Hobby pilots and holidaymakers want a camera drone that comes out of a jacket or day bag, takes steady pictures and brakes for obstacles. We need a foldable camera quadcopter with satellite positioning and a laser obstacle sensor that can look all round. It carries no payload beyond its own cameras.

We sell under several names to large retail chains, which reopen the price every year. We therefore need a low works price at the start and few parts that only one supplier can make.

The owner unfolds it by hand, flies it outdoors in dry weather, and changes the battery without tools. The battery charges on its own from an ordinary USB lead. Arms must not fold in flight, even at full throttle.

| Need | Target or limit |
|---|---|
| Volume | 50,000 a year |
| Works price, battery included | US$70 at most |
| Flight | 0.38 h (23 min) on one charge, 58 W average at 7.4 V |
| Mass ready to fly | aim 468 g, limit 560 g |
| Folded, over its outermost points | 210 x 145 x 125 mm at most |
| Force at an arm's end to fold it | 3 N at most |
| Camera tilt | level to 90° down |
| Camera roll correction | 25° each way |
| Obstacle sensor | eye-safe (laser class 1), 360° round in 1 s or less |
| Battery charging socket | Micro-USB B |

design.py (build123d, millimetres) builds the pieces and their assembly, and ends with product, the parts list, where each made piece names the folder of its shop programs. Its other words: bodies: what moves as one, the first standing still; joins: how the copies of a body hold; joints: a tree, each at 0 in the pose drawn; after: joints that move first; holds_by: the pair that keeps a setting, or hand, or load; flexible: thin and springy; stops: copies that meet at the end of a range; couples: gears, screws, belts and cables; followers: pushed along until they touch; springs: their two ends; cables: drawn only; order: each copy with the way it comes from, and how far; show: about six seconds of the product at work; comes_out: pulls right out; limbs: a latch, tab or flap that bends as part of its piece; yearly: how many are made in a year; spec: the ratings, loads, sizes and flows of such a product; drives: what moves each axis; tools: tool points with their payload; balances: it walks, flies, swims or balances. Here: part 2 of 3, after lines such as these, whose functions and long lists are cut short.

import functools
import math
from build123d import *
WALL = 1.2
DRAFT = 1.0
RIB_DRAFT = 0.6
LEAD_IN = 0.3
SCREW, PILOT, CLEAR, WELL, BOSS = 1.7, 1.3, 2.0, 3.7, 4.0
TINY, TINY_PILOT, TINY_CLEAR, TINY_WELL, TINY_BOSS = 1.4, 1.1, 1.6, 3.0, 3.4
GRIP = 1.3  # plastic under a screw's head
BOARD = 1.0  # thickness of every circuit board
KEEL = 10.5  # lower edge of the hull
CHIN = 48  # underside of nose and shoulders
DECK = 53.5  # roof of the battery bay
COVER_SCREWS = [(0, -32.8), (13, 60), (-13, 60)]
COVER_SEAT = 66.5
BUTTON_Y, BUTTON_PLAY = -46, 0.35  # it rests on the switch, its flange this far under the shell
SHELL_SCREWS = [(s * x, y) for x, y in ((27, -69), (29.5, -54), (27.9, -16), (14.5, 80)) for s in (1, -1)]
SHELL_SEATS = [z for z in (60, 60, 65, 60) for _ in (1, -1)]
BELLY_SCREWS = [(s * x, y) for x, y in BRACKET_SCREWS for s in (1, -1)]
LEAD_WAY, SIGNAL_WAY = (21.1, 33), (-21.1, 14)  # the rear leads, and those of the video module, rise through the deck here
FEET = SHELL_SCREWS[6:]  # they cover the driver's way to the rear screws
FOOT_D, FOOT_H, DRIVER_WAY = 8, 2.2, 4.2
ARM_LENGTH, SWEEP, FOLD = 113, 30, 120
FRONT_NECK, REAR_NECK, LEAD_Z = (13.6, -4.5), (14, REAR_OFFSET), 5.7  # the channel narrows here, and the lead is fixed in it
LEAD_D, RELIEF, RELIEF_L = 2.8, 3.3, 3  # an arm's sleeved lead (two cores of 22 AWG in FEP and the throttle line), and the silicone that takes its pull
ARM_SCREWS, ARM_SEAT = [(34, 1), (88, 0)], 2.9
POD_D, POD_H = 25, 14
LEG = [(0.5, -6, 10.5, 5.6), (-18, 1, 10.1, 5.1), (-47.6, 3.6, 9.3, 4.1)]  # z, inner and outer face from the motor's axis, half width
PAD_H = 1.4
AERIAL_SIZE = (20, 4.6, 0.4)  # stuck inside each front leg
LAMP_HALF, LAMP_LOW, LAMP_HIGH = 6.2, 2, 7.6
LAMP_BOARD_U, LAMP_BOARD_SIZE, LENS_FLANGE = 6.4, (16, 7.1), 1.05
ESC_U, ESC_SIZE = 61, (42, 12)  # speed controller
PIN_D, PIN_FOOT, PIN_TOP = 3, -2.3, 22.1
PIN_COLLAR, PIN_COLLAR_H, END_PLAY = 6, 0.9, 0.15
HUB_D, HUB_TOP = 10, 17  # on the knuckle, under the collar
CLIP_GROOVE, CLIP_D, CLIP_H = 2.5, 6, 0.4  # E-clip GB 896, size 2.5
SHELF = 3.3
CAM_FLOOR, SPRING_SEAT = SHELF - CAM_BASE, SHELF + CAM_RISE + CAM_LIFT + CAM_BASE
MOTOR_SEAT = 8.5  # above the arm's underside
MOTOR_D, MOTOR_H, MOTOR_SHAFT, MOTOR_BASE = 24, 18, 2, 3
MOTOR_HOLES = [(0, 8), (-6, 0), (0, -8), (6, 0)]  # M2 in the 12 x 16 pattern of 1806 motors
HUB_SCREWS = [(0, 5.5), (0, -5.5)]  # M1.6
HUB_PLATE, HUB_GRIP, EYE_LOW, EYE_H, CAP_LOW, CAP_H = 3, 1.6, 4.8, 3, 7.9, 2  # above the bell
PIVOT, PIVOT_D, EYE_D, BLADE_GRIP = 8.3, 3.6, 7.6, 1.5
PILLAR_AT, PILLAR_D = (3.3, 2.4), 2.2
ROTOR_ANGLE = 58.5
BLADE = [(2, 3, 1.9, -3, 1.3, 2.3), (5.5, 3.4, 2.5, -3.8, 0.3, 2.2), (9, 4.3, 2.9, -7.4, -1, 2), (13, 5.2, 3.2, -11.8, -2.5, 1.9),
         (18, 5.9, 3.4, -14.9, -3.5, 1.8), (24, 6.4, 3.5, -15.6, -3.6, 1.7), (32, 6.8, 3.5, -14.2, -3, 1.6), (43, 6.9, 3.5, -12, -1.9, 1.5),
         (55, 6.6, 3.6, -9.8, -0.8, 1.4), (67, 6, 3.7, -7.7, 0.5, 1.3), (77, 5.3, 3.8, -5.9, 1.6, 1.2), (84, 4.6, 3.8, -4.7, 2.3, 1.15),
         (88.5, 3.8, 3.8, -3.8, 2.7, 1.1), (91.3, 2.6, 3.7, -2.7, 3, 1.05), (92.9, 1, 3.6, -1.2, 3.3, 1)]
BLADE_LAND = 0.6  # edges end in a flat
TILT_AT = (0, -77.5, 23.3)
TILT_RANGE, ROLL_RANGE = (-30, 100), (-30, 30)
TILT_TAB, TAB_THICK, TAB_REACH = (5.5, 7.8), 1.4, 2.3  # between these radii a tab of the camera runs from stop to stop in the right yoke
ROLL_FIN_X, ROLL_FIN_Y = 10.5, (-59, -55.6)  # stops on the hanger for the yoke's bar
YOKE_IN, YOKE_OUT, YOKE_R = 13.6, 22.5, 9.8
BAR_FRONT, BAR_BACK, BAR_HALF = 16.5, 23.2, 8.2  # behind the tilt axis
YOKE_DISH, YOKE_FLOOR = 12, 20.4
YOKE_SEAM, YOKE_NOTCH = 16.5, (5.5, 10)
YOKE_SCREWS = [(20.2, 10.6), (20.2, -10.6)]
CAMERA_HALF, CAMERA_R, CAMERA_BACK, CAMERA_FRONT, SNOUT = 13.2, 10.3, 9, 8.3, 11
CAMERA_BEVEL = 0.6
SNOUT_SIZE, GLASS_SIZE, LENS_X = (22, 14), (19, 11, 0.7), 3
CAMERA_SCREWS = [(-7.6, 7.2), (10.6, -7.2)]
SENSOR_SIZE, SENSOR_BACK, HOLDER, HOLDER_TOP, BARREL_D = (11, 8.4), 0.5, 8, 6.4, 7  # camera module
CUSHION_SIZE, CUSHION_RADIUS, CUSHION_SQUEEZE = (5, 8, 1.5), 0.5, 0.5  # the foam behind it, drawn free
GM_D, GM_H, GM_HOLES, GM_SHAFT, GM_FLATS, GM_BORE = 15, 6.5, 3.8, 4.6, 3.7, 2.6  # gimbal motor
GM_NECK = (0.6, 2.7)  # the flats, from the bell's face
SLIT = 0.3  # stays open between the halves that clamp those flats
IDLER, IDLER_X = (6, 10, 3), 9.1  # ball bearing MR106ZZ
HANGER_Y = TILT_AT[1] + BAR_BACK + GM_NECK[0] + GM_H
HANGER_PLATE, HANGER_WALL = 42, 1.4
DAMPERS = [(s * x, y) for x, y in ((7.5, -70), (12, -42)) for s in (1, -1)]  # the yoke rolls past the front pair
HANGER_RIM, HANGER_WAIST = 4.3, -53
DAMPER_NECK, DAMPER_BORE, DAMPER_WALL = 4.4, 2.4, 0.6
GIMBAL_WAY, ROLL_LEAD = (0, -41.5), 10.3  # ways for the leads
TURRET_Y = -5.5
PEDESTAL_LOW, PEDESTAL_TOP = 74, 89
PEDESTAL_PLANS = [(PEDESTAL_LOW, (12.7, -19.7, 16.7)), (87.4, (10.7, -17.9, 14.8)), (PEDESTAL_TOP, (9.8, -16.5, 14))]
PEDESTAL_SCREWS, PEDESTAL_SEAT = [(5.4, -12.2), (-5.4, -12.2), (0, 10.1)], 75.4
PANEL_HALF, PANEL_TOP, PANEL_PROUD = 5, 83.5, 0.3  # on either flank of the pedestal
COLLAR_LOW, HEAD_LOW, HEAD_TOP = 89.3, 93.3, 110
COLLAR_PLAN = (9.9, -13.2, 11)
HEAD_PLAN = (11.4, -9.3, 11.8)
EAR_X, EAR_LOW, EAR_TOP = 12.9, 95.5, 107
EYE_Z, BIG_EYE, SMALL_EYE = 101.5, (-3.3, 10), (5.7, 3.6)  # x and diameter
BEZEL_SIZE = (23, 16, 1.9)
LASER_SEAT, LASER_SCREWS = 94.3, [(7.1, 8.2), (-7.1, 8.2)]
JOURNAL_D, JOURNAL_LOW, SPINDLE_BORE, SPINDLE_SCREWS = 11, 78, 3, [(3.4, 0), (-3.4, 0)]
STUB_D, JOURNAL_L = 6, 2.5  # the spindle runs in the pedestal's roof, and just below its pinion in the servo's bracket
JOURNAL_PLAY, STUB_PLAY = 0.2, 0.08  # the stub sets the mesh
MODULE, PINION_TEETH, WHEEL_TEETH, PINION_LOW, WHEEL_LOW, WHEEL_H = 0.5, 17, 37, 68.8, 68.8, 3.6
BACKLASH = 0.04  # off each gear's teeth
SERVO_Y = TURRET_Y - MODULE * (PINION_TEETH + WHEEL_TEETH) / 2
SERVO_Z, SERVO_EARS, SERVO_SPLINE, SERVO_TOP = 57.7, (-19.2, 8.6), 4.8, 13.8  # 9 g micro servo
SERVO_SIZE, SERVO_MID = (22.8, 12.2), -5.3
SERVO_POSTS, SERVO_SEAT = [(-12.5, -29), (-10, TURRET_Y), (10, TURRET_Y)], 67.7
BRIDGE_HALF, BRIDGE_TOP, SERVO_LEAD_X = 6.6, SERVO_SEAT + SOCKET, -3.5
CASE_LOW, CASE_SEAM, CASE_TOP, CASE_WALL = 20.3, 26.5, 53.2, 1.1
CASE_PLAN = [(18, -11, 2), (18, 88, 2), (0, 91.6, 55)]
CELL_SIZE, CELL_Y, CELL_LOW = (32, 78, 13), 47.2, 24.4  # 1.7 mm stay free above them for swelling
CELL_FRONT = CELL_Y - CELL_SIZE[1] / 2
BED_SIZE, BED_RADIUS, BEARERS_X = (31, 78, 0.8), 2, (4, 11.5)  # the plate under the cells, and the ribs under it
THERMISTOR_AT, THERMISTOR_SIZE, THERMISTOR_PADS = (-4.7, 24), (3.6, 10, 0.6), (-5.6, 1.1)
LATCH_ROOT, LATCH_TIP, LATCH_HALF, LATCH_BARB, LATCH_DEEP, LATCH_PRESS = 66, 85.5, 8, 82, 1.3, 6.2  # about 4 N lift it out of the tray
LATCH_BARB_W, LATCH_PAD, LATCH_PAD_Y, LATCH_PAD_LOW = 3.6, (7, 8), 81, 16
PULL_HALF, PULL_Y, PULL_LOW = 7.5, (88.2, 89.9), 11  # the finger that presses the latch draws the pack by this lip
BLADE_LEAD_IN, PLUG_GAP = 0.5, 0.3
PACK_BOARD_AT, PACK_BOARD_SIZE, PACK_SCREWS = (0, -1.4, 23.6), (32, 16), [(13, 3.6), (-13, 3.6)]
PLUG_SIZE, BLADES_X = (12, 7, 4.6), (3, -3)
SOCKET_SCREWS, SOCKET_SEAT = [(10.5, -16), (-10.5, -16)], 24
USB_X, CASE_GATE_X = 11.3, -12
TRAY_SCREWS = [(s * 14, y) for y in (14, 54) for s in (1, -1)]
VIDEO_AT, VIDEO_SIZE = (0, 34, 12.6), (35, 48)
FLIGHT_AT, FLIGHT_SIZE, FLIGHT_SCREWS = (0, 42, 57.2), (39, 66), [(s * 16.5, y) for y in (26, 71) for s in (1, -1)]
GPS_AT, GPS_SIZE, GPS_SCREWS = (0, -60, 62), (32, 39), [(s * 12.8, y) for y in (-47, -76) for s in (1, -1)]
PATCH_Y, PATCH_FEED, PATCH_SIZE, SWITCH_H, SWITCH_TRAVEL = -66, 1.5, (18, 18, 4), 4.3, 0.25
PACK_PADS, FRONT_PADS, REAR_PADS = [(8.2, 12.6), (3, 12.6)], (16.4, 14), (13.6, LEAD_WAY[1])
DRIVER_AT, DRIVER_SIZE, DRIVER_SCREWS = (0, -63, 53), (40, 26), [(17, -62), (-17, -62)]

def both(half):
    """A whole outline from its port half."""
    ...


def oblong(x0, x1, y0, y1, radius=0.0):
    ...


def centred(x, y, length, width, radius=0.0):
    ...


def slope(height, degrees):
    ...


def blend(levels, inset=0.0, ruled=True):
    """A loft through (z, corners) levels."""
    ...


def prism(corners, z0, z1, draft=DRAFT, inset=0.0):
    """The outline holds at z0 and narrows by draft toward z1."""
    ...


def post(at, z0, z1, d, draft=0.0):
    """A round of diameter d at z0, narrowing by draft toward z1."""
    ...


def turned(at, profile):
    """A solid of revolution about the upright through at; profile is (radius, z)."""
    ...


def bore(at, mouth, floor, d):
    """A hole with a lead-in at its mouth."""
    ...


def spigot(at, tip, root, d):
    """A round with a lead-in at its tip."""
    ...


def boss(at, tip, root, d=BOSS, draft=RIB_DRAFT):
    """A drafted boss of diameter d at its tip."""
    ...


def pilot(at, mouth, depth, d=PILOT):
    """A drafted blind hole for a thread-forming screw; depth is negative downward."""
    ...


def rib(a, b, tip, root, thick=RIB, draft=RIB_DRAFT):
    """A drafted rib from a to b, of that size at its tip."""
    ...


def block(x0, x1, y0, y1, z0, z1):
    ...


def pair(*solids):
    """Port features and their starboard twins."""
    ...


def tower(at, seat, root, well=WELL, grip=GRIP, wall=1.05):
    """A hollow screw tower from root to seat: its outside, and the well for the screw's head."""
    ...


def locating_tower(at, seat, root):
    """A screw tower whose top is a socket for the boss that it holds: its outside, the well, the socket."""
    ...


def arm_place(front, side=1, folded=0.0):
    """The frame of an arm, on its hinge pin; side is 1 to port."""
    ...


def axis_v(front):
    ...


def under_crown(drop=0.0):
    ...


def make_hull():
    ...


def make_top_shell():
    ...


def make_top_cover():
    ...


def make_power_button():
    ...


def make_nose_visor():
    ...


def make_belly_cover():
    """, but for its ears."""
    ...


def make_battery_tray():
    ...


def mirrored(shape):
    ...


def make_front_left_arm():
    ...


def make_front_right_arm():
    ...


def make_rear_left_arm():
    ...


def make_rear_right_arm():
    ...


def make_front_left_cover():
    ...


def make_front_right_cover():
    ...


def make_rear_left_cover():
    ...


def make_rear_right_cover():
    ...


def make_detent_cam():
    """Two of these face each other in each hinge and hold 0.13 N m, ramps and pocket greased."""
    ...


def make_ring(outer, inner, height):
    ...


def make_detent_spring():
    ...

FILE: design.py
def pin_profile():
    """Half the section of the headed pin, before its groove is rolled: (radius, z)."""
    r, collar, top = PIN_D / 2, PIN_COLLAR / 2, HUB_TOP + PIN_COLLAR_H
    return [(0, PIN_FOOT), (r - LEAD_IN, PIN_FOOT), (r, PIN_FOOT + LEAD_IN), (r, HUB_TOP), (collar - 0.2, HUB_TOP), (collar, HUB_TOP + 0.2), (collar, top - 0.2),
            (collar - 0.2, top), (r, top), (r, PIN_TOP - LEAD_IN), (r - LEAD_IN, PIN_TOP), (0, PIN_TOP)]


def make_hinge_pin():
    with BuildPart() as pin:
        with BuildSketch(Plane.XZ):
            Polygon(*pin_profile(), align=None)
            with Locations((CLIP_GROOVE / 2, CAM_FLOOR - CLIP_H)):
                Rectangle(PIN_D, CLIP_H + 0.1, align=Align.MIN, mode=Mode.SUBTRACT)
        revolve()
    return pin.part


def make_hinge_clip():
    with BuildPart() as clip:
        with BuildSketch():
            Circle(CLIP_D / 2)
            Circle(CLIP_GROOVE / 2, mode=Mode.SUBTRACT)
            Polygon((0, 1.1), (0, -1.1), (1.2, -1.1), (3, -1.4), (3, 1.4), (1.2, 1.1), align=None, mode=Mode.SUBTRACT)
        extrude(amount=CLIP_H)
    return clip.part


def lens_channel():
    return block(WALL - LAMP_HALF, LAMP_HALF - WALL, -30, 30, -1, LENS_FLANGE)


def make_lamp_lens():
    """z points outward from the lamp board's face."""
    start, high = LAMP_BOARD_U + BOARD + 0.05, LAMP_HIGH - LAMP_LOW
    drum = lambda r: Solid.make_cylinder(r, 20, Plane((0, -10, -start), z_dir=(0, 1, 0)))
    with BuildPart() as lens:
        add(prism(centred(0, 0, 2 * LAMP_HALF - 0.1, high - 0.1, 0.8), 0, 8) & drum(POD_D / 2 + 0.5))
        with BuildSketch():  # flange inside the pod, and a channel that the LEDs slide down
            RectangleRounded(2 * LAMP_HALF + 1.6, high + 1.3, 0.5)
        extrude(amount=LENS_FLANGE)
        add(lens_channel(), mode=Mode.SUBTRACT)
        add(prism(centred(0, 0, 2 * LAMP_HALF - 2.3, high - 2.3, 0.4), 0, 8) & drum(POD_D / 2 - 0.7), mode=Mode.SUBTRACT)
    return lens.part


def make_lead_relief():
    with BuildPart() as relief:
        with BuildSketch():
            Rectangle(RELIEF, RELIEF)
            Circle(LEAD_D / 2, mode=Mode.SUBTRACT)
        extrude(amount=RELIEF_L / 2, both=True)
    return relief.part


def make_leg_pad():
    _, u0, u1, half = LEG[-1]
    with BuildPart() as pad:
        with BuildSketch():
            RectangleRounded(u1 - u0, 2 * half, 1.6)
        extrude(amount=PAD_H)
        fillet(pad.edges().group_by(Axis.Z)[0], 0.8)
        with BuildSketch(Plane.XY.offset(PAD_H)):  # plug, glued into the leg
            RectangleRounded(u1 - u0 - 2 * WALL + 0.2, 2 * half - 2 * WALL + 0.2, 0.5)
        extrude(amount=3)
    return pad.part


# Motor 1806, bought: base, stator, bearings, bell and magnets

def make_motor_base():
    with BuildPart() as base:
        with BuildSketch():
            Circle(10.2)
            with PolarLocations(10.4, 4, 45):
                Circle(4.6, mode=Mode.SUBTRACT)
            with Locations(*MOTOR_HOLES):
                Circle(1, mode=Mode.SUBTRACT)
        extrude(amount=MOTOR_BASE)
        add(post((0, 0), 0, 14, 7.5))
        add([post((0, 0), 0, 3.7, 5), post((0, 0), 0, 14, 4), post((0, 0), 11.5, 14, 5)], mode=Mode.SUBTRACT)
    return base.part


def make_motor_stator():
    with BuildPart() as stator:
        with BuildSketch(Plane.XY.offset(7)):  # twelve teeth
            Circle(9)
            with PolarLocations(7.5, 12, 15):
                Rectangle(5, 0.9, mode=Mode.SUBTRACT)
            Circle(3.75, mode=Mode.SUBTRACT)
        extrude(amount=6)
        with BuildSketch(Plane.XY.offset(5.4)):  # their coils
            with PolarLocations(6.7, 12):
                RectangleRounded(3, 2, 0.5)
        extrude(amount=9.2)
    return stator.part


def make_motor_bell():
    r = MOTOR_D / 2
    with BuildPart() as bell:
        with BuildSketch(Plane.XZ):
            Polygon((0, 0.4), (1, 0.4), (1, 14), (1.6, 14), (1.6, 15.2), (r - 0.8, 15.2), (r - 0.8, 5.8), (r, 5.8), (r, 15.6), (r - 2.4, MOTOR_H), (1, MOTOR_H),
                    (1, MOTOR_H + 3), (0, MOTOR_H + 3), align=None)
        revolve()
        with BuildSketch(Plane.XY.offset(15)):  # eight vents
            with PolarLocations(9.7, 8, 22.5):
                RectangleRounded(2.6, 5.2, 0.6)
        extrude(amount=4, mode=Mode.SUBTRACT)
        add([post(at, MOTOR_H, 15, 1.6) for at in HUB_SCREWS], mode=Mode.SUBTRACT)
        add(post((0, 0), 0.75, 1.15, 3.6))  # retaining clip
    return bell.part


def make_motor_magnets():
    with BuildPart() as magnets:
        with BuildSketch(Plane.XY.offset(6.5)):  # fourteen poles
            Circle(MOTOR_D / 2 - 0.8)
            Circle(9.3, mode=Mode.SUBTRACT)
            with PolarLocations(9.8, 14):
                Rectangle(2.2, 0.7, mode=Mode.SUBTRACT)
        extrude(amount=7)
    return magnets.part


# Propeller

def make_hub():
    pillars = [(s * PILLAR_AT[0], t * PILLAR_AT[1]) for s in (1, -1) for t in (1, -1)]
    pivots = [(PIVOT, 0), (-PIVOT, 0)]
    with BuildPart() as hub:
        add(prism([(15, 0, 3.8), (0, 9.9, 4), (-15, 0, 3.8), (0, -9.9, 4)], 0, HUB_PLATE))
        add([post(at, HUB_PLATE - 0.5, EYE_LOW - 0.1, 6.4) for at in pivots] + [boss(at, CAP_LOW, HUB_PLATE - 0.5, PILLAR_D) for at in pillars]
            + [boss((0, 0), CAP_LOW, HUB_PLATE - 0.5, 4.6), *[rib((0, 0), at, CAP_LOW - 0.3, HUB_PLATE - 0.5, 0.9) for at in pillars]])
        # shaft bore, screw wells and seats for the cap's posts
        add([bore((0, 0), 0, 10, MOTOR_SHAFT + 0.06)] + [s for at in HUB_SCREWS for s in (post(at, -1, 5, 1.8), post(at, HUB_GRIP, 5, 3.5))]
            + [s for at in pivots for s in (post(at, -1, EYE_LOW - 1 - BLADE_GRIP, WELL), post(at, 0, 6, CLEAR),
                                            bore(at, EYE_LOW - 0.1, EYE_LOW - 1, PIVOT_D + 0.1))], mode=Mode.SUBTRACT)
    return hub.part


def make_hub_cap():
    with BuildPart() as cap:
        with BuildSketch(Plane.XY.offset(CAP_LOW)):
            SlotCenterToCenter(2 * PIVOT, 7.4)
        extrude(amount=CAP_H)
        fillet(cap.edges().group_by(Axis.Z)[-1], 0.5)
        add(pair(spigot((PIVOT, 0), EYE_LOW - 1, CAP_LOW, PIVOT_D)))  # the blades swing on these posts
        add([post((s * PIVOT, 0), 0, CAP_LOW + 1, PILOT + 0.05) for s in (1, -1)], mode=Mode.SUBTRACT)
    return cap.part


def camber_line(row, lift=0.0):
    """Points along a blade section from leading to trailing edge: lift is 1 on its back, -1 on its face."""
    x, lead_y, lead_z, trail_y, trail_z, thick = row
    camber = 0.055 * (lead_y - trail_y)
    shape = [(0, 0, 0), (0.1, 0.42, 0.65), (0.3, 0.93, 1), (0.55, 0.97, 0.8), (0.8, 0.55, 0.42), (1, 0, 0)]  # chord, camber, thickness
    return [Vector(x, lead_y + t * (trail_y - lead_y), lead_z + t * (trail_z - lead_z) + c * camber + lift * (BLADE_LAND + f * (thick - BLADE_LAND)) / 2) for t,
            c, f in shape]


def camber_spline(points):
    return Edge.make_spline(points, parameters=[0, 0.1, 0.3, 0.55, 0.8, 1])


@functools.cache
def make_blade_a():
    """Turns anticlockwise seen from above."""
    def section(row):
        back, face = camber_line(row, 1), camber_line(row, -1)
        return Wire([camber_spline(back), Edge.make_line(back[-1], face[-1]), camber_spline(face), Edge.make_line(face[0], back[0])])

    with BuildPart() as blade:
        add(Solid.make_loft([section(row) for row in BLADE]))
        add([block(-5, 4.4, -6, 6, EYE_H - 0.1, 6), block(-5, 4, -6, 6, -3, 0.1)], mode=Mode.SUBTRACT)
        Cylinder(EYE_D / 2, EYE_H, align=(Align.CENTER, Align.CENTER, Align.MIN))
        add(bore((0, 0), EYE_H, 0, PIVOT_D + 0.2), mode=Mode.SUBTRACT)
    return blade.part


def make_blade_b():
    return mirrored(make_blade_a())


# Gimbal. Yoke halves: x points aft, z outward. Camera shells: y points up, z forward.

def yoke_body(inset=0.0):
    def housing(z, more):
        r, end = YOKE_R - inset - more, BAR_FRONT + 1 - 1.75 * inset - more
        return Wire([Edge.make_three_point_arc((0, r, z), (-r, 0, z), (0, -r, z)),
                     *Wire.make_polygon([(0, -r, z), (end, -r, z), (end, r, z), (0, r, z)], close=False).edges()])

    top = YOKE_OUT - inset
    arm = Solid.make_loft([housing(YOKE_IN - bool(inset), 0), housing(top - 1, slope(top - YOKE_IN, DRAFT)), housing(top, 0.9)], True)
    lean = slope(top, RIB_DRAFT)
    bar = blend([(-bool(inset), oblong(BAR_FRONT - 0.55, BAR_BACK, -BAR_HALF, BAR_HALF, 1.2)),
                 (top, oblong(BAR_FRONT - 0.55 + (lean if inset else -lean), BAR_BACK - lean, lean - BAR_HALF, BAR_HALF - lean, 1.2))], inset)
    return arm, bar


def shaft_seat(x0, x1):
    """Round a gimbal motor's shaft; the jaws bear on its two flats."""
    return along_x(x0, x1, GM_SHAFT + 0.04) & block(x0, x1, -5, 5, -GM_FLATS / 2, GM_FLATS / 2)


def yoke_jaw():
    return shaft_seat(BAR_BACK - 2.5, BAR_BACK + 1)


def yoke_slit():
    return block(BAR_FRONT + 1.2, BAR_BACK + 1, -15, 15, -1, SLIT)


def tilt_stops():
    """Ribs in the right yoke that the camera's tab meets at either end of its range."""
    ribs = [Rot(0, 0, -tilt) * rib((x, 0.5 - TILT_TAB[0]), (x, -YOKE_R - 1.5), YOKE_IN, YOKE_OUT - 1.05, WALL, 0.8)
            for tilt, x in zip(TILT_RANGE, (WALL / 2 + 0.03, -TAB_THICK - WALL / 2 - 0.03))]
    return [s & yoke_body(0.5)[0] for s in ribs]


def make_yoke_half(left):
    with BuildPart() as half:
        add(yoke_body())
        if left:  # the seam round the motor's housing
            add(yoke_body(-0.2)[0] & block(-15, BAR_FRONT - 1, -15, 15, YOKE_IN, YOKE_SEAM))
        else:  # a notch in the upper edge
            add(block(*YOKE_NOTCH, -YOKE_R - 1, 1.2 - YOKE_R, YOKE_OUT - 0.8, YOKE_OUT + 1), mode=Mode.SUBTRACT)
        add([*yoke_body(1.1), prism(oblong(BAR_FRONT - 3, BAR_FRONT + 2, -1.5, 1.5), -1, YOKE_OUT - 1.1, RIB_DRAFT)], mode=Mode.SUBTRACT)  # with a slot for the leads
        add(post((0, 0), YOKE_FLOOR, YOKE_OUT - 0.5, YOKE_DISH + 2.2))
        add(post((0, 0), YOKE_OUT - 1, YOKE_OUT + 1, YOKE_DISH - 0.6, -17), mode=Mode.SUBTRACT)
        # jaws for the roll motor's shaft and lugs that draw them shut
        lug = SLIT + GRIP if left else 4.6
        add([blend([(0, oblong(BAR_BACK - 2, BAR_BACK - 0.6, -3.2, 3.2)), (YOKE_OUT - 0.5, oblong(BAR_BACK - 2.25, BAR_BACK - 0.6, -3.45, 3.45))]),
             *[s for x, y in YOKE_SCREWS for s in (boss((x, y), lug, 0, TINY_BOSS + 0.3, DRAFT), rib((x, y), (x, math.copysign(BAR_HALF - 0.6, y)), lug - 0.2, 0, 2.6))]])
        add([yoke_jaw(), *[post(at, -1, 6, TINY_CLEAR if left else TINY_PILOT) for at in YOKE_SCREWS]], mode=Mode.SUBTRACT)
        if left:  # the clamp's slit and the tilt motor's screws
            add([yoke_slit(), *[post((0, s * GM_HOLES), 18, 24, 1.8) for s in (1, -1)]], mode=Mode.SUBTRACT)
        else:  # slotted spigot for the idler bearing and the camera's leads, and the tilt stops
            add([boss((0, 0), IDLER_X + IDLER[2] + 0.05, YOKE_FLOOR + 0.5, IDLER[0] + 1, DRAFT), spigot((0, 0), IDLER_X, IDLER_X + IDLER[2] + 0.5, IDLER[0]),
                 *tilt_stops()])
            add([post((0, 0), IDLER_X - 0.1, YOKE_FLOOR, 3.8, DRAFT), prism(oblong(0, 4.5, -1.2, 1.2), IDLER_X - 0.1, YOKE_FLOOR)], mode=Mode.SUBTRACT)
    return half.part


def make_left_yoke():
    return make_yoke_half(True)


def make_right_yoke():
    return make_yoke_half(False)


def camera_body(depth, radius, inset=0.0):
    """Half of the camera's barrel, from the tilt axis to depth."""
    way, r = math.copysign(1, depth), CAMERA_R - inset
    far = abs(depth) - inset
    profile = [(-r - 0.1, -way * 3), (r + 0.1, -way * 3), (r - 0.3, way * far, radius - inset), (0.3 - r, way * far, radius - inset)]
    barrel = Plane.YZ.location * prism(profile, -20, 20, 0)
    body = (barrel & prism(centred(0, 0, 2 * CAMERA_HALF, 30), -way * bool(inset), depth, DRAFT, inset)).solid()
    left, *_, right = body.faces().sort_by(Axis.X)
    rims = [edge for end in (left, right) for edge in end.edges() if edge.center().Z * way > 0.1]
    return body if inset > 1 else body.chamfer(CAMERA_BEVEL, None, rims)


def along_x(x0, x1, d):
    return Solid.make_cylinder(d / 2, x1 - x0, Plane((x0, 0, 0), x_dir=(0, 0.6, 0.8), z_dir=(1, 0, 0)))


def camera_seats(way):
    """What both shells add and cut: the idler bearing's seat, and jaws for the tilt motor's shaft with their slit."""
    outer = -IDLER_X - IDLER[2]
    adds = [prism(oblong(-15, 1 - IDLER_X, -6.1, 6.1), 0, way * SNOUT, -RIB_DRAFT), prism(oblong(CAMERA_HALF - 2, 15, -6.1, 3.4), 0, way * SNOUT, -RIB_DRAFT)]
    cuts = [along_x(outer - 0.03, -IDLER_X + 0.03, IDLER[1]), along_x(-15, -7, IDLER[1] - 1.3), shaft_seat(CAMERA_HALF - 2.5, 15)]
    return adds, cuts + [block(LENS_X + 3, 15, -12, 12, -SLIT, 1)] * (way < 0)


def make_camera_front():
    adds, cuts = camera_seats(1)
    glass_seat = SNOUT - GLASS_SIZE[2] - 0.3
    with BuildPart() as shell:
        add([camera_body(CAMERA_FRONT, 7), prism(centred(0, 0, SNOUT_SIZE[0] + 0.8, SNOUT_SIZE[1] + 0.8, 2.6), 5, SNOUT, 4)])
        add([camera_body(CAMERA_FRONT, 7, 1.1), prism(centred(0, 0, SNOUT_SIZE[0] - 1.8, SNOUT_SIZE[1] - 1.8, 1.5), 4, glass_seat - 1.1, 4)], mode=Mode.SUBTRACT)
        inside = camera_body(CAMERA_FRONT, 7, 0.5).fuse(prism(centred(0, 0, *SNOUT_SIZE, 2.2), 4, glass_seat - 0.5, 4, 0.2))
        add([s & inside for s in [*adds, *[s for x,
                                           y in CAMERA_SCREWS for s in (boss((x, y), 0, SNOUT, TINY_BOSS),
                                                   prism(oblong(x - 1.4 * x / abs(x), 2 * x, y - 1.4 * y / abs(y), 2 * y), 0, SNOUT, -RIB_DRAFT))],
                                                   prism(centred(LENS_X, 0, HOLDER + 2.2, 18), HOLDER_TOP - 1.5, SNOUT, -RIB_DRAFT)]])
        add(block(0.5 - CAMERA_HALF, -CAMERA_HALF - TAB_REACH, *TILT_TAB, 0, TAB_THICK))  # meets the tilt stops
        add([*cuts, *[post(at, -1, 4.7, TINY_PILOT) for at in CAMERA_SCREWS], prism(centred(LENS_X, 0, HOLDER + 0.1, HOLDER + 0.1), 0, HOLDER_TOP, 0),
             post((LENS_X, 0), 0, 12, BARREL_D + 0.5, RIB_DRAFT),
             prism(centred(0, 0, GLASS_SIZE[0] + 0.2, GLASS_SIZE[1] + 0.2, 1.6), glass_seat, 12, 0)], mode=Mode.SUBTRACT)
    return shell.part


def make_camera_back():
    adds, cuts = camera_seats(-1)
    skin = camera_body(-CAMERA_BACK, 4.5, 0.4)
    towers = [tower(at, 0, -CAMERA_BACK, TINY_WELL) for at in CAMERA_SCREWS]
    rib_tip = SENSOR_BACK - CUSHION_SIZE[2] + CUSHION_SQUEEZE
    with BuildPart() as shell:
        add(camera_body(-CAMERA_BACK, 4.5))
        add(camera_body(-CAMERA_BACK, 4.5, 1.1), mode=Mode.SUBTRACT)
        add([*[s & skin for s in adds + [t[0] for t in towers]], *[rib((LENS_X - 2, y), (LENS_X + 2, y), rib_tip, -CAMERA_BACK + 0.6) for y in (3, -3)]])
        add([*cuts, *[t[1] for t in towers], *[post(at, 1, -3, TINY_CLEAR) for at in CAMERA_SCREWS]], mode=Mode.SUBTRACT)
    return shell.part


def make_camera_glass():
    with BuildPart() as glass:
        with BuildSketch():
            RectangleRounded(*GLASS_SIZE[:2], 1.5)
        extrude(amount=GLASS_SIZE[2])
    return glass.part


def make_camera_module():
    with BuildPart() as module:
        add([prism(centred(0, 0, *SENSOR_SIZE), SENSOR_BACK, SENSOR_BACK + 0.8, 0), prism(centred(0, 0, HOLDER, HOLDER), SENSOR_BACK + 0.8, HOLDER_TOP, 0),
             post((0, 0), HOLDER_TOP, SNOUT - 1.2, BARREL_D)])
        add(post((0, 0), SNOUT - 1.1, SNOUT - 2.2, 5.4, 50), mode=Mode.SUBTRACT)
    return module.part


def make_camera_cushion():
    """Firm self-adhesive urethane foam."""
    with BuildPart() as cushion:
        with BuildSketch():
            RectangleRounded(*CUSHION_SIZE[:2], CUSHION_RADIUS)
        extrude(amount=CUSHION_SIZE[2])
    return cushion.part


def make_gimbal_stator():
    """z runs from the mounting face to the shaft."""
    with BuildPart() as stator:
        add([post((0, 0), 0, 2.2, GM_D), post((0, 0), 2.2, GM_H - 1.1, GM_D - 3.4)])
        with BuildSketch(Plane.XY.offset(2.2)):
            with PolarLocations(5.6, 9):
                Rectangle(2.4, 0.6)
        extrude(amount=4, mode=Mode.SUBTRACT)
        add([post((0, 0), 0, 7, GM_SHAFT + 0.1), *[post((0, s * GM_HOLES), 0, 2.5, 1.6) for s in (1, -1)]], mode=Mode.SUBTRACT)
    return stator.part


def make_gimbal_rotor():
    with BuildPart() as rotor:
        with BuildSketch(Plane.XZ):
            r, end = GM_D / 2, GM_H + GM_NECK[1] + 0.9
            Polygon((GM_BORE / 2, 0.3), (GM_SHAFT / 2, 0.3), (GM_SHAFT / 2, GM_H - 0.8), (r - 1.5, GM_H - 0.8), (r - 1.5, 2.5), (r, 2.5), (r, GM_H), (GM_SHAFT / 2, GM_H),
                    (GM_SHAFT / 2, end), (GM_BORE / 2, end), align=None)
        revolve()
        add([block(s * GM_FLATS / 2, s * 3, -3, 3, GM_H + GM_NECK[0], GM_H + GM_NECK[1]) for s in (1, -1)], mode=Mode.SUBTRACT)
    return rotor.part


def along_y(x, z, y0, y1, d):
    return Solid.make_cylinder(d / 2, y1 - y0, Plane((x, y0, z), x_dir=(0.6, 0, 0.8), z_dir=(0, 1, 0)))


def hanger_holes(depth):
    """For the roll motor's shaft, lead and screws."""
    return [along_y(0, TILT_AT[2] + z, HANGER_Y - 1, HANGER_Y + depth, d) for z, d in ((0, 3.6), (ROLL_LEAD, 3.6), (GM_HOLES, 1.8), (-GM_HOLES, 1.8))]


def make_gimbal_hanger():
    """Damper plate and the roll motor's bracket in one."""
    z, back = TILT_AT[2], HANGER_Y + HANGER_WALL
    (narrow, front), (wide, rear) = [(x + HANGER_RIM, y + way * HANGER_RIM) for (x, y), way in zip(DAMPERS[::2], (-1, 1))]
    rolled_bar = Pos(*TILT_AT) * Rot(0, ROLL_RANGE[0], 0) * Plane.YZ.location * yoke_body()[1]
    with BuildPart() as hanger:
        add(prism(both([(narrow, front, HANGER_RIM), (narrow, HANGER_WAIST, 2), (wide, HANGER_WAIST + wide - narrow, 2), (wide, rear, HANGER_RIM)]),
                  HANGER_PLATE, HANGER_PLATE + WALL, 0))
        add(pair(rib(*[(ROLL_FIN_X, y) for y in ROLL_FIN_Y], z + 14, HANGER_PLATE + 0.5, 1.4).cut(rolled_bar)))
        add(blend([(z - 8, oblong(-5.5, 5.5, HANGER_Y, back - 0.12)), (z - 5, oblong(-8, 8, HANGER_Y, back - 0.09)), (z + 13, oblong(-8.3, 8.3, HANGER_Y, back + 0.1)),
                   (HANGER_PLATE + 0.5, oblong(-8.5, 8.5, HANGER_Y - 0.2, back + 0.3))]))
        add(pair(blend([(z - 4, oblong(6.6, 7.6, back - 0.5, back + 1)), (HANGER_PLATE + 0.5, oblong(6.3, 7.9, back - 0.5, back + 6.5))]),
                 blend([(z + 14.8, oblong(6.5, 7.5, HANGER_Y - 1, HANGER_Y + 0.5)), (HANGER_PLATE + 0.5, oblong(6.4, 7.6, HANGER_Y - 18, HANGER_Y + 0.5))])))
        add([*[post(at, 40, 45, DAMPER_NECK) for at in DAMPERS], post(GIMBAL_WAY, HANGER_PLATE, 45, 5), prism(oblong(-4.5, 4.5, -65, -52, 2), 41, 45, 0),
             *hanger_holes(3)], mode=Mode.SUBTRACT)
    return hanger.part


def make_damper():
    """A hollow ball with two necks."""
    half, neck, hole = (CHIN - HANGER_PLATE - WALL) / 2, DAMPER_NECK / 2, DAMPER_BORE / 2
    with BuildPart() as damper:
        with BuildSketch():
            with BuildLine():
                RadiusArc((4 - DAMPER_WALL, 0), (2.7, half - DAMPER_WALL), DAMPER_WALL - 3.65)
                Polyline((2.7, half - DAMPER_WALL), (hole, half - DAMPER_WALL), (hole, half + WALL + 1.3), (neck, half + WALL + 1.3), (3, half + WALL + 0.5),
                         (3, half + WALL), (neck, half + WALL), (neck, half), (3.1, half))
                RadiusArc((3.1, half), (4, 0), 3.65)
                mirror(about=Plane.XZ)
            make_face()
        revolve(axis=Axis.Y)
    return damper.part


# Turret, about its own axis

def pedestal_body(inset=0.0):
    return blend([(z - inset * (1 if z > PEDESTAL_LOW else 0), oblong(-half, half, y0, y1, 1.8)) for z, (half, y0, y1) in PEDESTAL_PLANS], inset)

def make_pedestal():
    with BuildPart() as pedestal:
        add([pedestal_body(), pedestal_body(-PANEL_PROUD) & block(-20, 20, -PANEL_HALF, PANEL_HALF, PEDESTAL_LOW, PANEL_TOP)])
        add([pedestal_body(WALL), under_crown(-0.03).moved(Pos(0, -TURRET_Y, 0))], mode=Mode.SUBTRACT)
        # journal and screw bosses
        add([boss((0, 0), JOURNAL_LOW + 0.2, PEDESTAL_TOP - 0.5, JOURNAL_D + 3, DRAFT),
             *[boss(at, PEDESTAL_SEAT, PEDESTAL_TOP - 0.6, TINY_BOSS - 0.2, DRAFT) for at in PEDESTAL_SCREWS]])
        land = PEDESTAL_TOP - JOURNAL_L
        add([bore((0, 0), land, PEDESTAL_TOP + 0.1, JOURNAL_D), post((0, 0), land, 76, JOURNAL_D + 2 * LEAD_IN, -0.5),
             *[pilot(at, PEDESTAL_SEAT, 5, TINY_PILOT) for at in PEDESTAL_SCREWS]], mode=Mode.SUBTRACT)
    return pedestal.part


def gear_face(teeth, z, turn=0.0):
    """Involute teeth of 20 degrees; one stands at turn."""
    pitch = MODULE * teeth / 2
    base, root, tip = pitch * math.cos(math.radians(20)), pitch - 1.25 * MODULE, pitch + MODULE
    involute = lambda r: math.tan(a := math.acos(base / r)) - a
    half = lambda r: (math.pi * MODULE / 2 - BACKLASH) / (2 * pitch) + involute(pitch) - involute(max(r, base))
    radii, edges = (max(base, root), pitch, tip), []
    for k in range(teeth):
        at = lambda r, side, k=k: Vector(r * math.cos(a := math.radians(turn) + 2 * math.pi * k / teeth + side * half(r)), r * math.sin(a), z)
        edges += [Edge.make_three_point_arc(*[at(r, -1) for r in radii]), Edge.make_line(at(tip, -1), at(tip, 1)),
                  Edge.make_three_point_arc(*[at(r, 1) for r in radii[::-1]]), Edge.make_line(at(root, 1), at(root, -1, k + 1))]
        if root < base:
            edges += [Edge.make_line(at(root, s), at(base, s)) for s in (1, -1)]
    return Face(Wire(edges))


def make_turret_spindle():
    """Stub, pinion, collar and journal in one."""
    r, stub = (STUB_D - STUB_PLAY) / 2, BRIDGE_TOP - JOURNAL_L
    with BuildPart() as spindle:
        extrude(gear_face(PINION_TEETH, PINION_LOW, -90), JOURNAL_LOW - WALL - PINION_LOW, dir=(0, 0, 1))
        add([post((0, 0), JOURNAL_LOW - WALL, JOURNAL_LOW, JOURNAL_D + 2), boss((0, 0), COLLAR_LOW, JOURNAL_LOW, JOURNAL_D - JOURNAL_PLAY - 2 * slope(JOURNAL_L, 0.8), 0.8),
             turned((0, 0), [(0, stub), (r - LEAD_IN, stub), (r - 0.035, stub + LEAD_IN), (r, PINION_LOW), (0, PINION_LOW)])])
        add(post((0, 0), COLLAR_LOW, JOURNAL_LOW, JOURNAL_D - 2.7, DRAFT), mode=Mode.SUBTRACT)
        add([boss(at, COLLAR_LOW, JOURNAL_LOW - 0.5, TINY_BOSS - 0.2, DRAFT) for at in SPINDLE_SCREWS])
        add([post((0, 0), JOURNAL_LOW - WALL, stub, SPINDLE_BORE, -DRAFT), post((0, 0), JOURNAL_LOW - WALL, JOURNAL_LOW + 1, SPINDLE_BORE),
             *[pilot(at, COLLAR_LOW, -5, TINY_PILOT) for at in SPINDLE_SCREWS]], mode=Mode.SUBTRACT)
    return spindle.part


def spline_face(z):
    """The 21-tooth output spline of a 9 g servo."""
    return Face(Wire.make_polygon([((SERVO_SPLINE / 2 - 0.25 * (k % 2)) * math.cos(math.pi * k / 21), (SERVO_SPLINE / 2 - 0.25 * (k % 2)) * math.sin(math.pi * k / 21), z)
                                   for k in range(42)]))


def make_servo_wheel():
    seat = SERVO_Z + SERVO_TOP
    with BuildPart() as wheel:
        extrude(gear_face(WHEEL_TEETH, WHEEL_LOW, 90 + 180 / WHEEL_TEETH), WHEEL_H, dir=(0, 0, 1))
        add(post((0, 0), WHEEL_LOW, seat + WALL, 7.4))
        with BuildSketch(Plane.XY.offset(WHEEL_LOW)):
            Circle(6.9)
            Circle(3.7, mode=Mode.SUBTRACT)
        extrude(amount=WHEEL_H - 1.3, mode=Mode.SUBTRACT)
        extrude(spline_face(WHEEL_LOW), seat - WHEEL_LOW, dir=(0, 0, 1), mode=Mode.SUBTRACT)
        add(post((0, 0), 60, 80, 2.2), mode=Mode.SUBTRACT)
    return wheel.part


def bridge_way(reach=4.9):
    """The room under the bracket's bridge."""
    return prism(centred(0, TURRET_Y, 2 * BRIDGE_HALF, 2 * reach), SERVO_Z - 2, BRIDGE_TOP - JOURNAL_L, RIB_DRAFT)


def servo_pocket():
    """With a notch for the servo's lead."""
    width = SERVO_SIZE[1] + 0.1
    return [centred(SERVO_MID, SERVO_Y, SERVO_SIZE[0] + 0.2, width), centred(SERVO_LEAD_X, SERVO_Y + width / 2, 3.4, 2.2)]


def make_servo_bracket():
    """Carries the servo and the spindle's lower bearing, and so sets the gears' centres."""
    towers = [locating_tower(at, SERVO_SEAT, SERVO_Z - 1) for at in SERVO_POSTS]
    front, back, under = SERVO_Y - 9, TURRET_Y + 3.5, BRIDGE_TOP - JOURNAL_L
    with BuildPart() as bracket:
        add(prism([(-21.6, SERVO_Y - 6, 2), (-15, -33, 3), (-9, -33, 3), (-5, front, 3), (11.4, front, 3), (11.4, -12, 2), (13.4, -9, 2), (13.4, back, 3),
                   (-13.4, back, 3), (-15.5, SERVO_Y + 9, 2), (-21.6, SERVO_Y + 8, 2)], SERVO_Z - 1.5, SERVO_Z, 0))
        add([t[0] for t in towers] + [boss((x, SERVO_Y), SERVO_Z - 4.4, SERVO_Z - 1) for x in SERVO_EARS]
            + [rib(*SERVO_POSTS[1:], BRIDGE_TOP, SERVO_Z - 1, 3), post((0, TURRET_Y), under, BRIDGE_TOP, STUB_D + 3, DRAFT)])
        add([s for t in towers for s in t[1:]] + [post(at, 60, 70, CLEAR) for at in SERVO_POSTS] + [post((x, SERVO_Y), 50, 60, PILOT) for x in SERVO_EARS]
            + [prism(plan, 50, SERVO_Z + 0.01, 0) for plan in servo_pocket()] + [bridge_way(), bore((0, TURRET_Y), BRIDGE_TOP, under - 1, STUB_D)], mode=Mode.SUBTRACT)
    return bracket.part


def make_servo_case():
    with BuildPart() as case:
        add([prism(centred(SERVO_MID, 0, *SERVO_SIZE, 0.6), -15.9, 6.8, 0), prism(centred(SERVO_MID, 0, 32.3, SERVO_SIZE[1], 1), 0, 2.5, 0),
             post((0, 0), 6.8, 10.8, 11.6), post((-6.6, 0), 6.8, 10.8, 5.6)])
        add([post((0, 0), 8.8, 11, SERVO_SPLINE + 0.2), *[post((x, 0), -1, 3, 2) for x in SERVO_EARS]], mode=Mode.SUBTRACT)
    return case.part


def make_servo_output():
    with BuildPart() as output:
        add(post((0, 0), 8.8, SERVO_TOP - 2.6, SERVO_SPLINE))
        extrude(spline_face(SERVO_TOP - 2.6), 2.6, dir=(0, 0, 1))
        add(post((0, 0), SERVO_TOP, SERVO_TOP - 4, 2), mode=Mode.SUBTRACT)
    return output.part


def ear_outline():
    return [(9, -4.9), (13.3, -4.9, 1), (EAR_X + 2.6, -2.8, 1), (EAR_X + 2.6, 2.8, 1), (13.3, 4.9, 1), (9, 4.9)]


def head_body(inset=0.0):
    half, y0, y1 = HEAD_PLAN
    plan = oblong(-half, half, y0, y1, 2)
    return prism(plan, HEAD_LOW - bool(inset), HEAD_TOP - inset, DRAFT, inset)


def make_head_base():
    half, y0, y1 = COLLAR_PLAN
    with BuildPart() as base:
        add(prism(oblong(-half, half, y0, y1, 3), HEAD_LOW, COLLAR_LOW))
        fillet(base.edges().group_by(Axis.Z)[-1], 0.8)
        with BuildSketch(Plane.XY.offset(COLLAR_LOW)):  # ribbed collar
            with Locations((0, y0)):
                with GridLocations(2, 0, 7, 1):
                    Rectangle(1, 0.9)
            with Locations((half, y0 + 5.5), (-half, y0 + 5.5)):
                with GridLocations(0, 2, 1, 3):
                    Rectangle(0.9, 1)
        extrude(amount=HEAD_LOW - COLLAR_LOW - 1.1, mode=Mode.SUBTRACT)
        # floor of the head, lugs under its ears, bosses for the laser
        add([prism(oblong(-HEAD_PLAN[0], HEAD_PLAN[0], *HEAD_PLAN[1:], 2), HEAD_LOW - WALL, HEAD_LOW, 0),
             *pair(boss((EAR_X, 0), EAR_LOW, HEAD_LOW - 1.9, 3.1), rib((9, 0), (EAR_X, 0), HEAD_LOW - 1.8, HEAD_LOW - 0.1, 2.6))])
        add(prism(oblong(-half, half, HEAD_PLAN[1], y1, 2.5), HEAD_LOW + 0.01, COLLAR_LOW + WALL, 0, 1.6), mode=Mode.SUBTRACT)
        add([boss(at, LASER_SEAT, COLLAR_LOW + 0.5, TINY_BOSS) for at in LASER_SCREWS])
        add([post((0, 0), 85, 95, SPINDLE_BORE), *[post(at, 85, 92, TINY_CLEAR) for at in SPINDLE_SCREWS],
             *[post(at, COLLAR_LOW + 0.9, 97, TINY_PILOT) for at in LASER_SCREWS], *pair(post((EAR_X, 0), 88, 97, TINY_PILOT))], mode=Mode.SUBTRACT)
    return base.part


def head_eyes():
    return [along_y(x, EYE_Z, -12, -7, d + 0.2) for x, d in (BIG_EYE, SMALL_EYE)]


def make_head_shell():
    with BuildPart() as head:
        add(head_body())
        fillet(head.edges().group_by(Axis.Z)[-1], 1.8)
        add(pair(prism(ear_outline(), EAR_LOW, EAR_TOP)))
        add([head_body(1.1), *pair(boss((EAR_X, 0), EAR_LOW + GRIP, HEAD_TOP + 1, TINY_WELL - 0.1), post((EAR_X, 0), 90, 100, TINY_CLEAR),
                                   post((EAR_X, 0), 90, EAR_LOW, 3.3))], mode=Mode.SUBTRACT)
        with BuildSketch(Plane.XY.offset(HEAD_TOP)):  # service port
            RectangleRounded(7.6, 4.2, 1.4)
        extrude(amount=-2, mode=Mode.SUBTRACT)
        add(head_eyes(), mode=Mode.SUBTRACT)
    return head.part


def make_bezel():
    width, high, deep = BEZEL_SIZE
    with BuildPart() as bezel:
        with BuildSketch():
            RectangleRounded(width, high, 3.2)
            RectangleRounded(width - 3.6, high - 3.6, 1.8, mode=Mode.SUBTRACT)
        extrude(amount=deep)
        chamfer(bezel.edges().group_by(Axis.Z)[-1], 0.4)
    return bezel.part


def make_laser_module():
    """Ranging module: receiver lens, emitter and a foot with two holes."""
    with BuildPart() as laser:
        add([block(-9.2, 9.2, -6, 5, LASER_SEAT + 0.8, HEAD_TOP - 2.4), block(-8.8, 8.8, 3, 9.9, LASER_SEAT, LASER_SEAT + 1),
             *[along_y(x, EYE_Z, -7.8, -5, d) for x, d in (BIG_EYE, SMALL_EYE)]])
        add(along_y(BIG_EYE[0], EYE_Z, -9, -6.4, BIG_EYE[1] - 1.4).cut(Solid.make_sphere(8, Plane((BIG_EYE[0], 0.25, EYE_Z)))), mode=Mode.SUBTRACT)
        add([along_y(SMALL_EYE[0], EYE_Z, -9, -6.5, 2), *[post(at, 90, 97, TINY_CLEAR) for at in LASER_SCREWS]], mode=Mode.SUBTRACT)
    return laser.part


# Battery, boards and bought units

def case_room(z, inset=CASE_WALL):
    return prism(both(CASE_PLAN), CASE_SEAM + math.copysign(1, CASE_SEAM - z), z + math.copysign(inset, CASE_SEAM - z), RIB_DRAFT, inset)


def plug_z():
    return PACK_BOARD_AT[2] + BOARD


def case_ports():
    """Openings for the blade plug and the Micro-USB B socket."""
    return [block(-PLUG_SIZE[0] / 2 - 0.1, PLUG_SIZE[0] / 2 + 0.1, -13, -9.2, plug_z() - 0.1, plug_z() + PLUG_SIZE[2] + 0.1),
            block(USB_X - 4, USB_X + 4, -13, -9.2, plug_z() - 0.2, plug_z() + 3)]


def cell_stop(x0, x1, tip, root):
    """A wall ahead of the cells."""
    return rib((x0, CELL_FRONT - 0.85), (x1, CELL_FRONT - 0.85), tip, root)


def make_lower_case():
    floor, bed = CASE_LOW + CASE_WALL, CELL_LOW - BED_SIZE[2]
    pad, inner, outer = centred(0, LATCH_PAD_Y, *LATCH_PAD, 1.5), *BEARERS_X
    with BuildPart() as case:
        add(prism(both(CASE_PLAN), CASE_SEAM, CASE_LOW, RIB_DRAFT))
        add([case_room(CASE_LOW), *case_ports()], mode=Mode.SUBTRACT)
        # bearers for the cell plate, a bulkhead between cells and board, board bosses, and tongues that locate the upper case for welding
        add([*pair(rib((inner, CELL_FRONT - 0.8), (inner, LATCH_ROOT - 1), bed, floor - 0.5), rib((outer, CELL_FRONT - 0.8), (outer, LATCH_TIP), bed, floor - 0.5),
                   *[prism(oblong(16.06, 17.3, y, y + 12), CASE_SEAM, floor - 0.5, -RIB_DRAFT) for y in (14, 66)],
                   *[block(16.06, 16.86, y, y + 12, CASE_SEAM, CASE_SEAM + 1.2) for y in (14, 66)]),
             rib((-outer, LATCH_ROOT - 1), (outer, LATCH_ROOT - 1), bed, floor - 0.5), cell_stop(-17.3, 17.3, CASE_SEAM, floor - 0.5),
             *[boss(at, PACK_BOARD_AT[2], floor - 0.5, TINY_BOSS) for at in PACK_SCREWS]])
        add([post(at, 18, 25, TINY_PILOT) for at in PACK_SCREWS], mode=Mode.SUBTRACT)
        # latch: a tongue cut free in the floor, with two barbs and a hollow finger pad; the cell plate ends its travel
        with BuildSketch(Plane.XY.offset(CASE_LOW)):
            with Locations((0, LATCH_ROOT)):
                Rectangle(2 * LATCH_HALF + 2, LATCH_TIP - LATCH_ROOT + 1, align=(Align.CENTER, Align.MIN))
                Rectangle(2 * LATCH_HALF, LATCH_TIP - LATCH_ROOT, align=(Align.CENTER, Align.MIN), mode=Mode.SUBTRACT)
        extrude(amount=CASE_WALL, mode=Mode.SUBTRACT)
        with BuildSketch(Plane.YZ.offset(LATCH_HALF), Plane.YZ.offset(LATCH_BARB_W - LATCH_HALF)):
            Polygon((LATCH_BARB - 3.6, CASE_LOW), (LATCH_BARB - 0.6, CASE_LOW - LATCH_DEEP), (LATCH_BARB, CASE_LOW - LATCH_DEEP), (LATCH_BARB, CASE_LOW), align=None)
        extrude(amount=-LATCH_BARB_W)
        add([prism(pad, CASE_LOW, LATCH_PAD_LOW), prism(oblong(-PULL_HALF, PULL_HALF, *PULL_Y, 0.6), CASE_LOW, PULL_LOW, RIB_DRAFT)])
        add(prism(pad, floor, LATCH_PAD_LOW + CASE_WALL, DRAFT, CASE_WALL), mode=Mode.SUBTRACT)
    return case.part


def make_cell_plate():
    """The pouches lie flat on it."""
    with BuildPart() as plate:
        with BuildSketch():
            RectangleRounded(*BED_SIZE[:2], BED_RADIUS)
        extrude(amount=BED_SIZE[2])
    return plate.part


def make_upper_case():
    with BuildPart() as case:
        add(prism(both(CASE_PLAN), CASE_SEAM, CASE_TOP, RIB_DRAFT))
        fillet(case.edges().group_by(Axis.Z)[-1], 1.2)
        add([case_room(CASE_TOP), *case_ports()], mode=Mode.SUBTRACT)
        # the cells' front stops, braced from the side walls
        stops = [cell_stop(9.5, 18, CASE_SEAM + 0.1, CASE_TOP - 0.6), rib((10.2, CELL_FRONT - 1.2), (18, -1), CASE_SEAM + 3, CASE_TOP - 0.6)]
        add(pair(*[s & case_room(CASE_TOP, 0.6) for s in stops]))
    return case.part


def make_cell():
    with BuildPart() as cell:
        Box(*CELL_SIZE, align=(Align.CENTER, Align.CENTER, Align.MIN))
        fillet(cell.edges().filter_by(Axis.Y), 2)
    return cell.part


def make_thermistor():
    with BuildPart() as thermistor:
        Box(*THERMISTOR_SIZE, align=(Align.CENTER, Align.CENTER, Align.MIN))
    return thermistor.part


def make_pack_plug():
    """The battery's half of the blade connector; its mouth is at y = 0."""
    with BuildPart() as plug:
        Box(*PLUG_SIZE, align=(Align.CENTER, Align.MIN, Align.MIN))
        slot = both([(0.4 + BLADE_LEAD_IN, 0), (0.4, 2 * BLADE_LEAD_IN), (0.4, 5.5)])
        add([Pos(x, 0) * prism(slot, 0.5, PLUG_SIZE[2] - 0.5, 0) for x in BLADES_X], mode=Mode.SUBTRACT)
    return plug.part


def make_pack_socket():
    """The aircraft's half, with two pointed blades and screw ears."""
    y, mouth = SOCKET_SCREWS[0][1], CASE_PLAN[0][1]
    blade = both([(0.4, y - 5), (0.4, mouth + 4), (0.1, mouth + 5)])
    with BuildPart() as socket:
        add([block(-7, 7, y - 3, mouth - PLUG_GAP, SOCKET_SEAT, plug_z() + PLUG_SIZE[2]), prism(centred(0, y, 26, 5, 2), SOCKET_SEAT, SOCKET_SEAT + 1.5, 0),
             *[Pos(x, 0) * prism(blade, plug_z() + 0.9, plug_z() + PLUG_SIZE[2] - 0.9, 0) for x in BLADES_X]])
        add([post(at, 20, 30, CLEAR) for at in SOCKET_SCREWS], mode=Mode.SUBTRACT)
    return socket.part


def board_holes(at, screws):
    return [(x - at[0], y - at[1]) for x, y in screws]


def make_board(size, holes=(), d=CLEAR, radius=2.0):
    with BuildPart() as board:
        with BuildSketch():
            RectangleRounded(*size, radius)
            if holes:
                with Locations(*holes):
                    Circle(d / 2, mode=Mode.SUBTRACT)
        extrude(amount=BOARD)
    return board.part


def make_flight_board():
    return make_board(FLIGHT_SIZE, board_holes(FLIGHT_AT, FLIGHT_SCREWS))


def make_gps_board():
    return make_board(GPS_SIZE, board_holes(GPS_AT, GPS_SCREWS))


def make_gimbal_board():
    return make_board(DRIVER_SIZE, board_holes(DRIVER_AT, DRIVER_SCREWS))


def make_battery_board():
    return make_board(PACK_BOARD_SIZE, board_holes(PACK_BOARD_AT, PACK_SCREWS), TINY_CLEAR, 1)


def make_speed_controller():
    return make_board(ESC_SIZE, radius=0.5)


def make_lamp_board():
    return make_board(LAMP_BOARD_SIZE, radius=0.5)


def make_video_module():
    with BuildPart() as module:
        add(make_board(VIDEO_SIZE, board_holes(VIDEO_AT, TRAY_SCREWS)))
        add([block(-10, 10, -15, 13, -2.4, 0), block(-7, 7, 19, 23, BOARD, 3), block(-7, 7, -23, -19, BOARD, 3)])  # shield and sockets
    return module.part


def make_flow_camera():
    with BuildPart() as camera:
        add([prism(centred(0, 0, 8, 8), 0, 4.5, 0), post((0, 0), -1, 0, 5)])
    return camera.part


def make_patch_aerial():
    with BuildPart() as patch:
        add([prism(centred(0, 0, *PATCH_SIZE[:2], 2), 0, PATCH_SIZE[2], 0), post((0, PATCH_FEED), PATCH_SIZE[2], PATCH_SIZE[2] + 0.4, 2)])
    return patch.part


def make_leg_aerial():
    with BuildPart() as aerial:
        Box(*AERIAL_SIZE, align=(Align.CENTER, Align.CENTER, Align.MIN))
    return aerial.part


def make_switch_body():
    with BuildPart() as body:
        add([block(-3, 3, -3, 3, 0, 3.5), *[block(-4.5, 4.5, y - 0.35, y + 0.35, 0, 0.3) for y in (2.25, -2.25)]])
        add(post((0, 0), 2.7 - SWITCH_TRAVEL, 4, 3.7), mode=Mode.SUBTRACT)
    return body.part


def make_switch_button():
    with BuildPart() as button:
        add(post((0, 0), 2.7, SWITCH_H, 3.5))
    return button.part


def make_foot():
    with BuildPart() as foot:
        add(post((0, 0), 0, -FOOT_H, FOOT_D, 6))
        fillet(foot.edges().group_by(Axis.Z)[0], 0.5)
    return foot.part


def make_screw(d, length, tapping=True):
    """Pan head with a cross recess; the head bears on z = 0."""
    r, high = (0.95 * d, 0.83 * d) if tapping else (d, 0.8 * d)
    point = [(0.1 * d, -length), (d / 2, 0.8 * d - length)] if tapping else [(0.38 * d, -length), (d / 2, 0.12 * d - length)]
    with BuildPart() as screw:
        with BuildSketch(Plane.XZ):
            Polygon((0, -length), *point, (d / 2, 0), (r, 0), (r, 0.55 * high), (0.65 * r, high), (0, high), align=None)
        revolve()
        with BuildSketch(Plane.XY.offset(high)):
            Rectangle(r, 0.2 * d)
            Rectangle(0.2 * d, r)
        extrude(amount=-0.55 * high, mode=Mode.SUBTRACT)
    return screw.part


# Places. The four corners count port front, starboard front, port rear, starboard rear.
CORNERS = [(True, 1), (True, -1), (False, 1), (False, -1)]
CORNER_NAMES = ["front left", "front right", "rear left", "rear right"]
SPINS = [-1, 1, 1, -1]  # 1 is anticlockwise seen from above
OVER = Rot(180, 0, 0)


def hinge(k, z=0.0):
    return arm_place(*CORNERS[k]) * Pos(0, 0, z)


def fold_way(k):
    """1 if arm k folds anticlockwise seen from above."""
    front, side = CORNERS[k]
    return side if front else -side


def beam(k, u, across=0.0, z=0.0):
    """A place in arm k, from its centre line; across is aft."""
    front, side = CORNERS[k]
    return hinge(k) * Pos(u, side * (axis_v(front) + across), z)


def motor(k, z=0.0):
    return beam(k, ARM_LENGTH, 0, MOTOR_SEAT + z)


def rotor(k, z=0.0):
    return Location(motor(k, z).position, (0, 0, -SPINS[k] * ROTOR_ANGLE))


def blade_place(k, j):
    return rotor(k, MOTOR_H) * Rot(0, 0, 180 * j) * Pos(PIVOT, 0, EYE_LOW)


def lamp(k, out=0.0):
    return beam(k, ARM_LENGTH + LAMP_BOARD_U + out, 0, (LAMP_LOW + LAMP_HIGH) / 2) * Plane.YZ.location


def neck(k):
    front, side = CORNERS[k]
    u, v = FRONT_NECK if front else REAR_NECK
    return hinge(k) * Pos(u, side * v, LEAD_Z) * Plane.YZ.location


def lead_anchor(k):
    """A front lead is fixed on the edge of the flight board, a rear lead in the deck."""
    front, side = CORNERS[k]
    if front:
        return Pos(side * FRONT_PADS[0], FLIGHT_AT[1] - FLIGHT_SIZE[1] / 2, FLIGHT_AT[2] + BOARD + RELIEF / 2) * Plane.XZ.location
    return Pos(side * LEAD_WAY[0], LEAD_WAY[1], DECK + RELIEF_L / 2)


def leg_wall(k):
    """The inside of a front leg's outer wall, with z pointing inward."""
    (z0, _, u0, _), (z1, _, u1, _) = LEG[1:]
    z1 -= 0.5
    return beam(k, ARM_LENGTH + (u0 + u1) / 2 - WALL, 0, (z0 + z1) / 2) * Rot(0, math.degrees(math.atan2(u0 - u1, z0 - z1)) - 90, 0)


TILT = Pos(*TILT_AT)
CAMERA = TILT * Plane.XZ.location
LEFT_YOKE = TILT * Plane.YZ.location
RIGHT_YOKE = TILT * Rot(0, 180, 0) * Plane.YZ.location
TILT_MOTOR = LEFT_YOKE * Pos(0, 0, YOKE_FLOOR) * OVER
ROLL_MOTOR = Pos(0, HANGER_Y, TILT_AT[2]) * Plane.XZ.location
TURRET = Pos(0, TURRET_Y, 0)
SERVO = Pos(0, SERVO_Y, SERVO_Z)
SWITCH = Pos(0, BUTTON_Y, GPS_AT[2] + BOARD)

if __name__ == "__main__":
    four, two = range(4), range(2)
    screw_4, screw_5, screw_6, tiny_4, tiny_5 = make_screw(SCREW, 4.5), make_screw(SCREW, 5), make_screw(SCREW, 6), make_screw(TINY, 4), make_screw(TINY, 5)
    m2_4, m16_4, m16_3 = make_screw(2, 4, False), make_screw(1.6, 4, False), make_screw(1.6, 3, False)
    cam, spring, pin, clip = make_detent_cam(), make_detent_spring(), make_hinge_pin(), make_hinge_clip()
    base, stator, bell, magnets, bearing = make_motor_base(), make_motor_stator(), make_motor_bell(), make_motor_magnets(), make_ring(5, MOTOR_SHAFT + 0.06, 2.5)
    hub, cap, lens, pad, foot, damper, cell = make_hub(), make_hub_cap(), make_lamp_lens(), make_leg_pad(), make_foot(), make_damper(), make_cell()
    esc, lamp_board, gimbal_stator, gimbal_rotor = make_speed_controller(), make_lamp_board(), make_gimbal_stator(), make_gimbal_rotor()
    blade_a, blade_b, relief = make_blade_a(), make_blade_b(), make_lead_relief()
    assembly = Compound(children=[
        Location() * make_hull(),  # Hull-1
        Location() * make_top_shell(),  # Top shell-1
        Location() * make_top_cover(),  # Top cover-1
        Location() * make_nose_visor(),  # Nose visor-1
        Location() * make_power_button(),  # Power button-1
        Location() * make_belly_cover(),  # Belly cover-1
        Location() * make_battery_tray(),  # Battery tray-1
        *[Pos(*at, FOOT_H) * foot for at in FEET],  # Foot
        *[Pos(*at, seat - GRIP) * OVER * screw_6 for at, seat in zip(SHELL_SCREWS, SHELL_SEATS)],  # Shell screw
        *[Pos(*at, COVER_SEAT - GRIP) * OVER * screw_5 for at in COVER_SCREWS],  # Cover screw
        *[Pos(*at, KEEL + SHELF - GRIP) * OVER * screw_6 for at in BELLY_SCREWS],  # Belly screw
        *[Pos(*at, KEEL - GRIP) * OVER * screw_6 for at in SOCKET_SCREWS],  # Belly screw
        *[Pos(*at, VIDEO_AT[2] + BOARD + GRIP) * screw_6 for at in TRAY_SCREWS],  # Tray screw
        hinge(0) * make_front_left_arm(),  # Front left arm-1
        hinge(1) * make_front_right_arm(),  # Front right arm-1
        hinge(2) * make_rear_left_arm(),  # Rear left arm-1
        hinge(3) * make_rear_right_arm(),  # Rear right arm-1
        hinge(0) * make_front_left_cover(),  # Front left cover-1
        hinge(1) * make_front_right_cover(),  # Front right cover-1
        hinge(2) * make_rear_left_cover(),  # Rear left cover-1
        hinge(3) * make_rear_right_cover(),  # Rear right cover-1
        *[beam(k, *at, ARM_SEAT - GRIP) * OVER * screw_6 for k in four for at in ARM_SCREWS],  # Arm screw
        *[beam(k, ARM_LENGTH + (LEG[-1][1] + LEG[-1][2]) / 2, 0, LEG[-1][0] - PAD_H) * pad for k in two],  # Leg pad
        *[leg_wall(k) * make_leg_aerial() for k in two],  # Leg aerial
        *[neck(k) * relief for k in four],  # Lead relief
        *[lead_anchor(k) * relief for k in four],  # Lead relief
        *[hinge(k, CAM_FLOOR) * cam for k in four],  # Detent cam
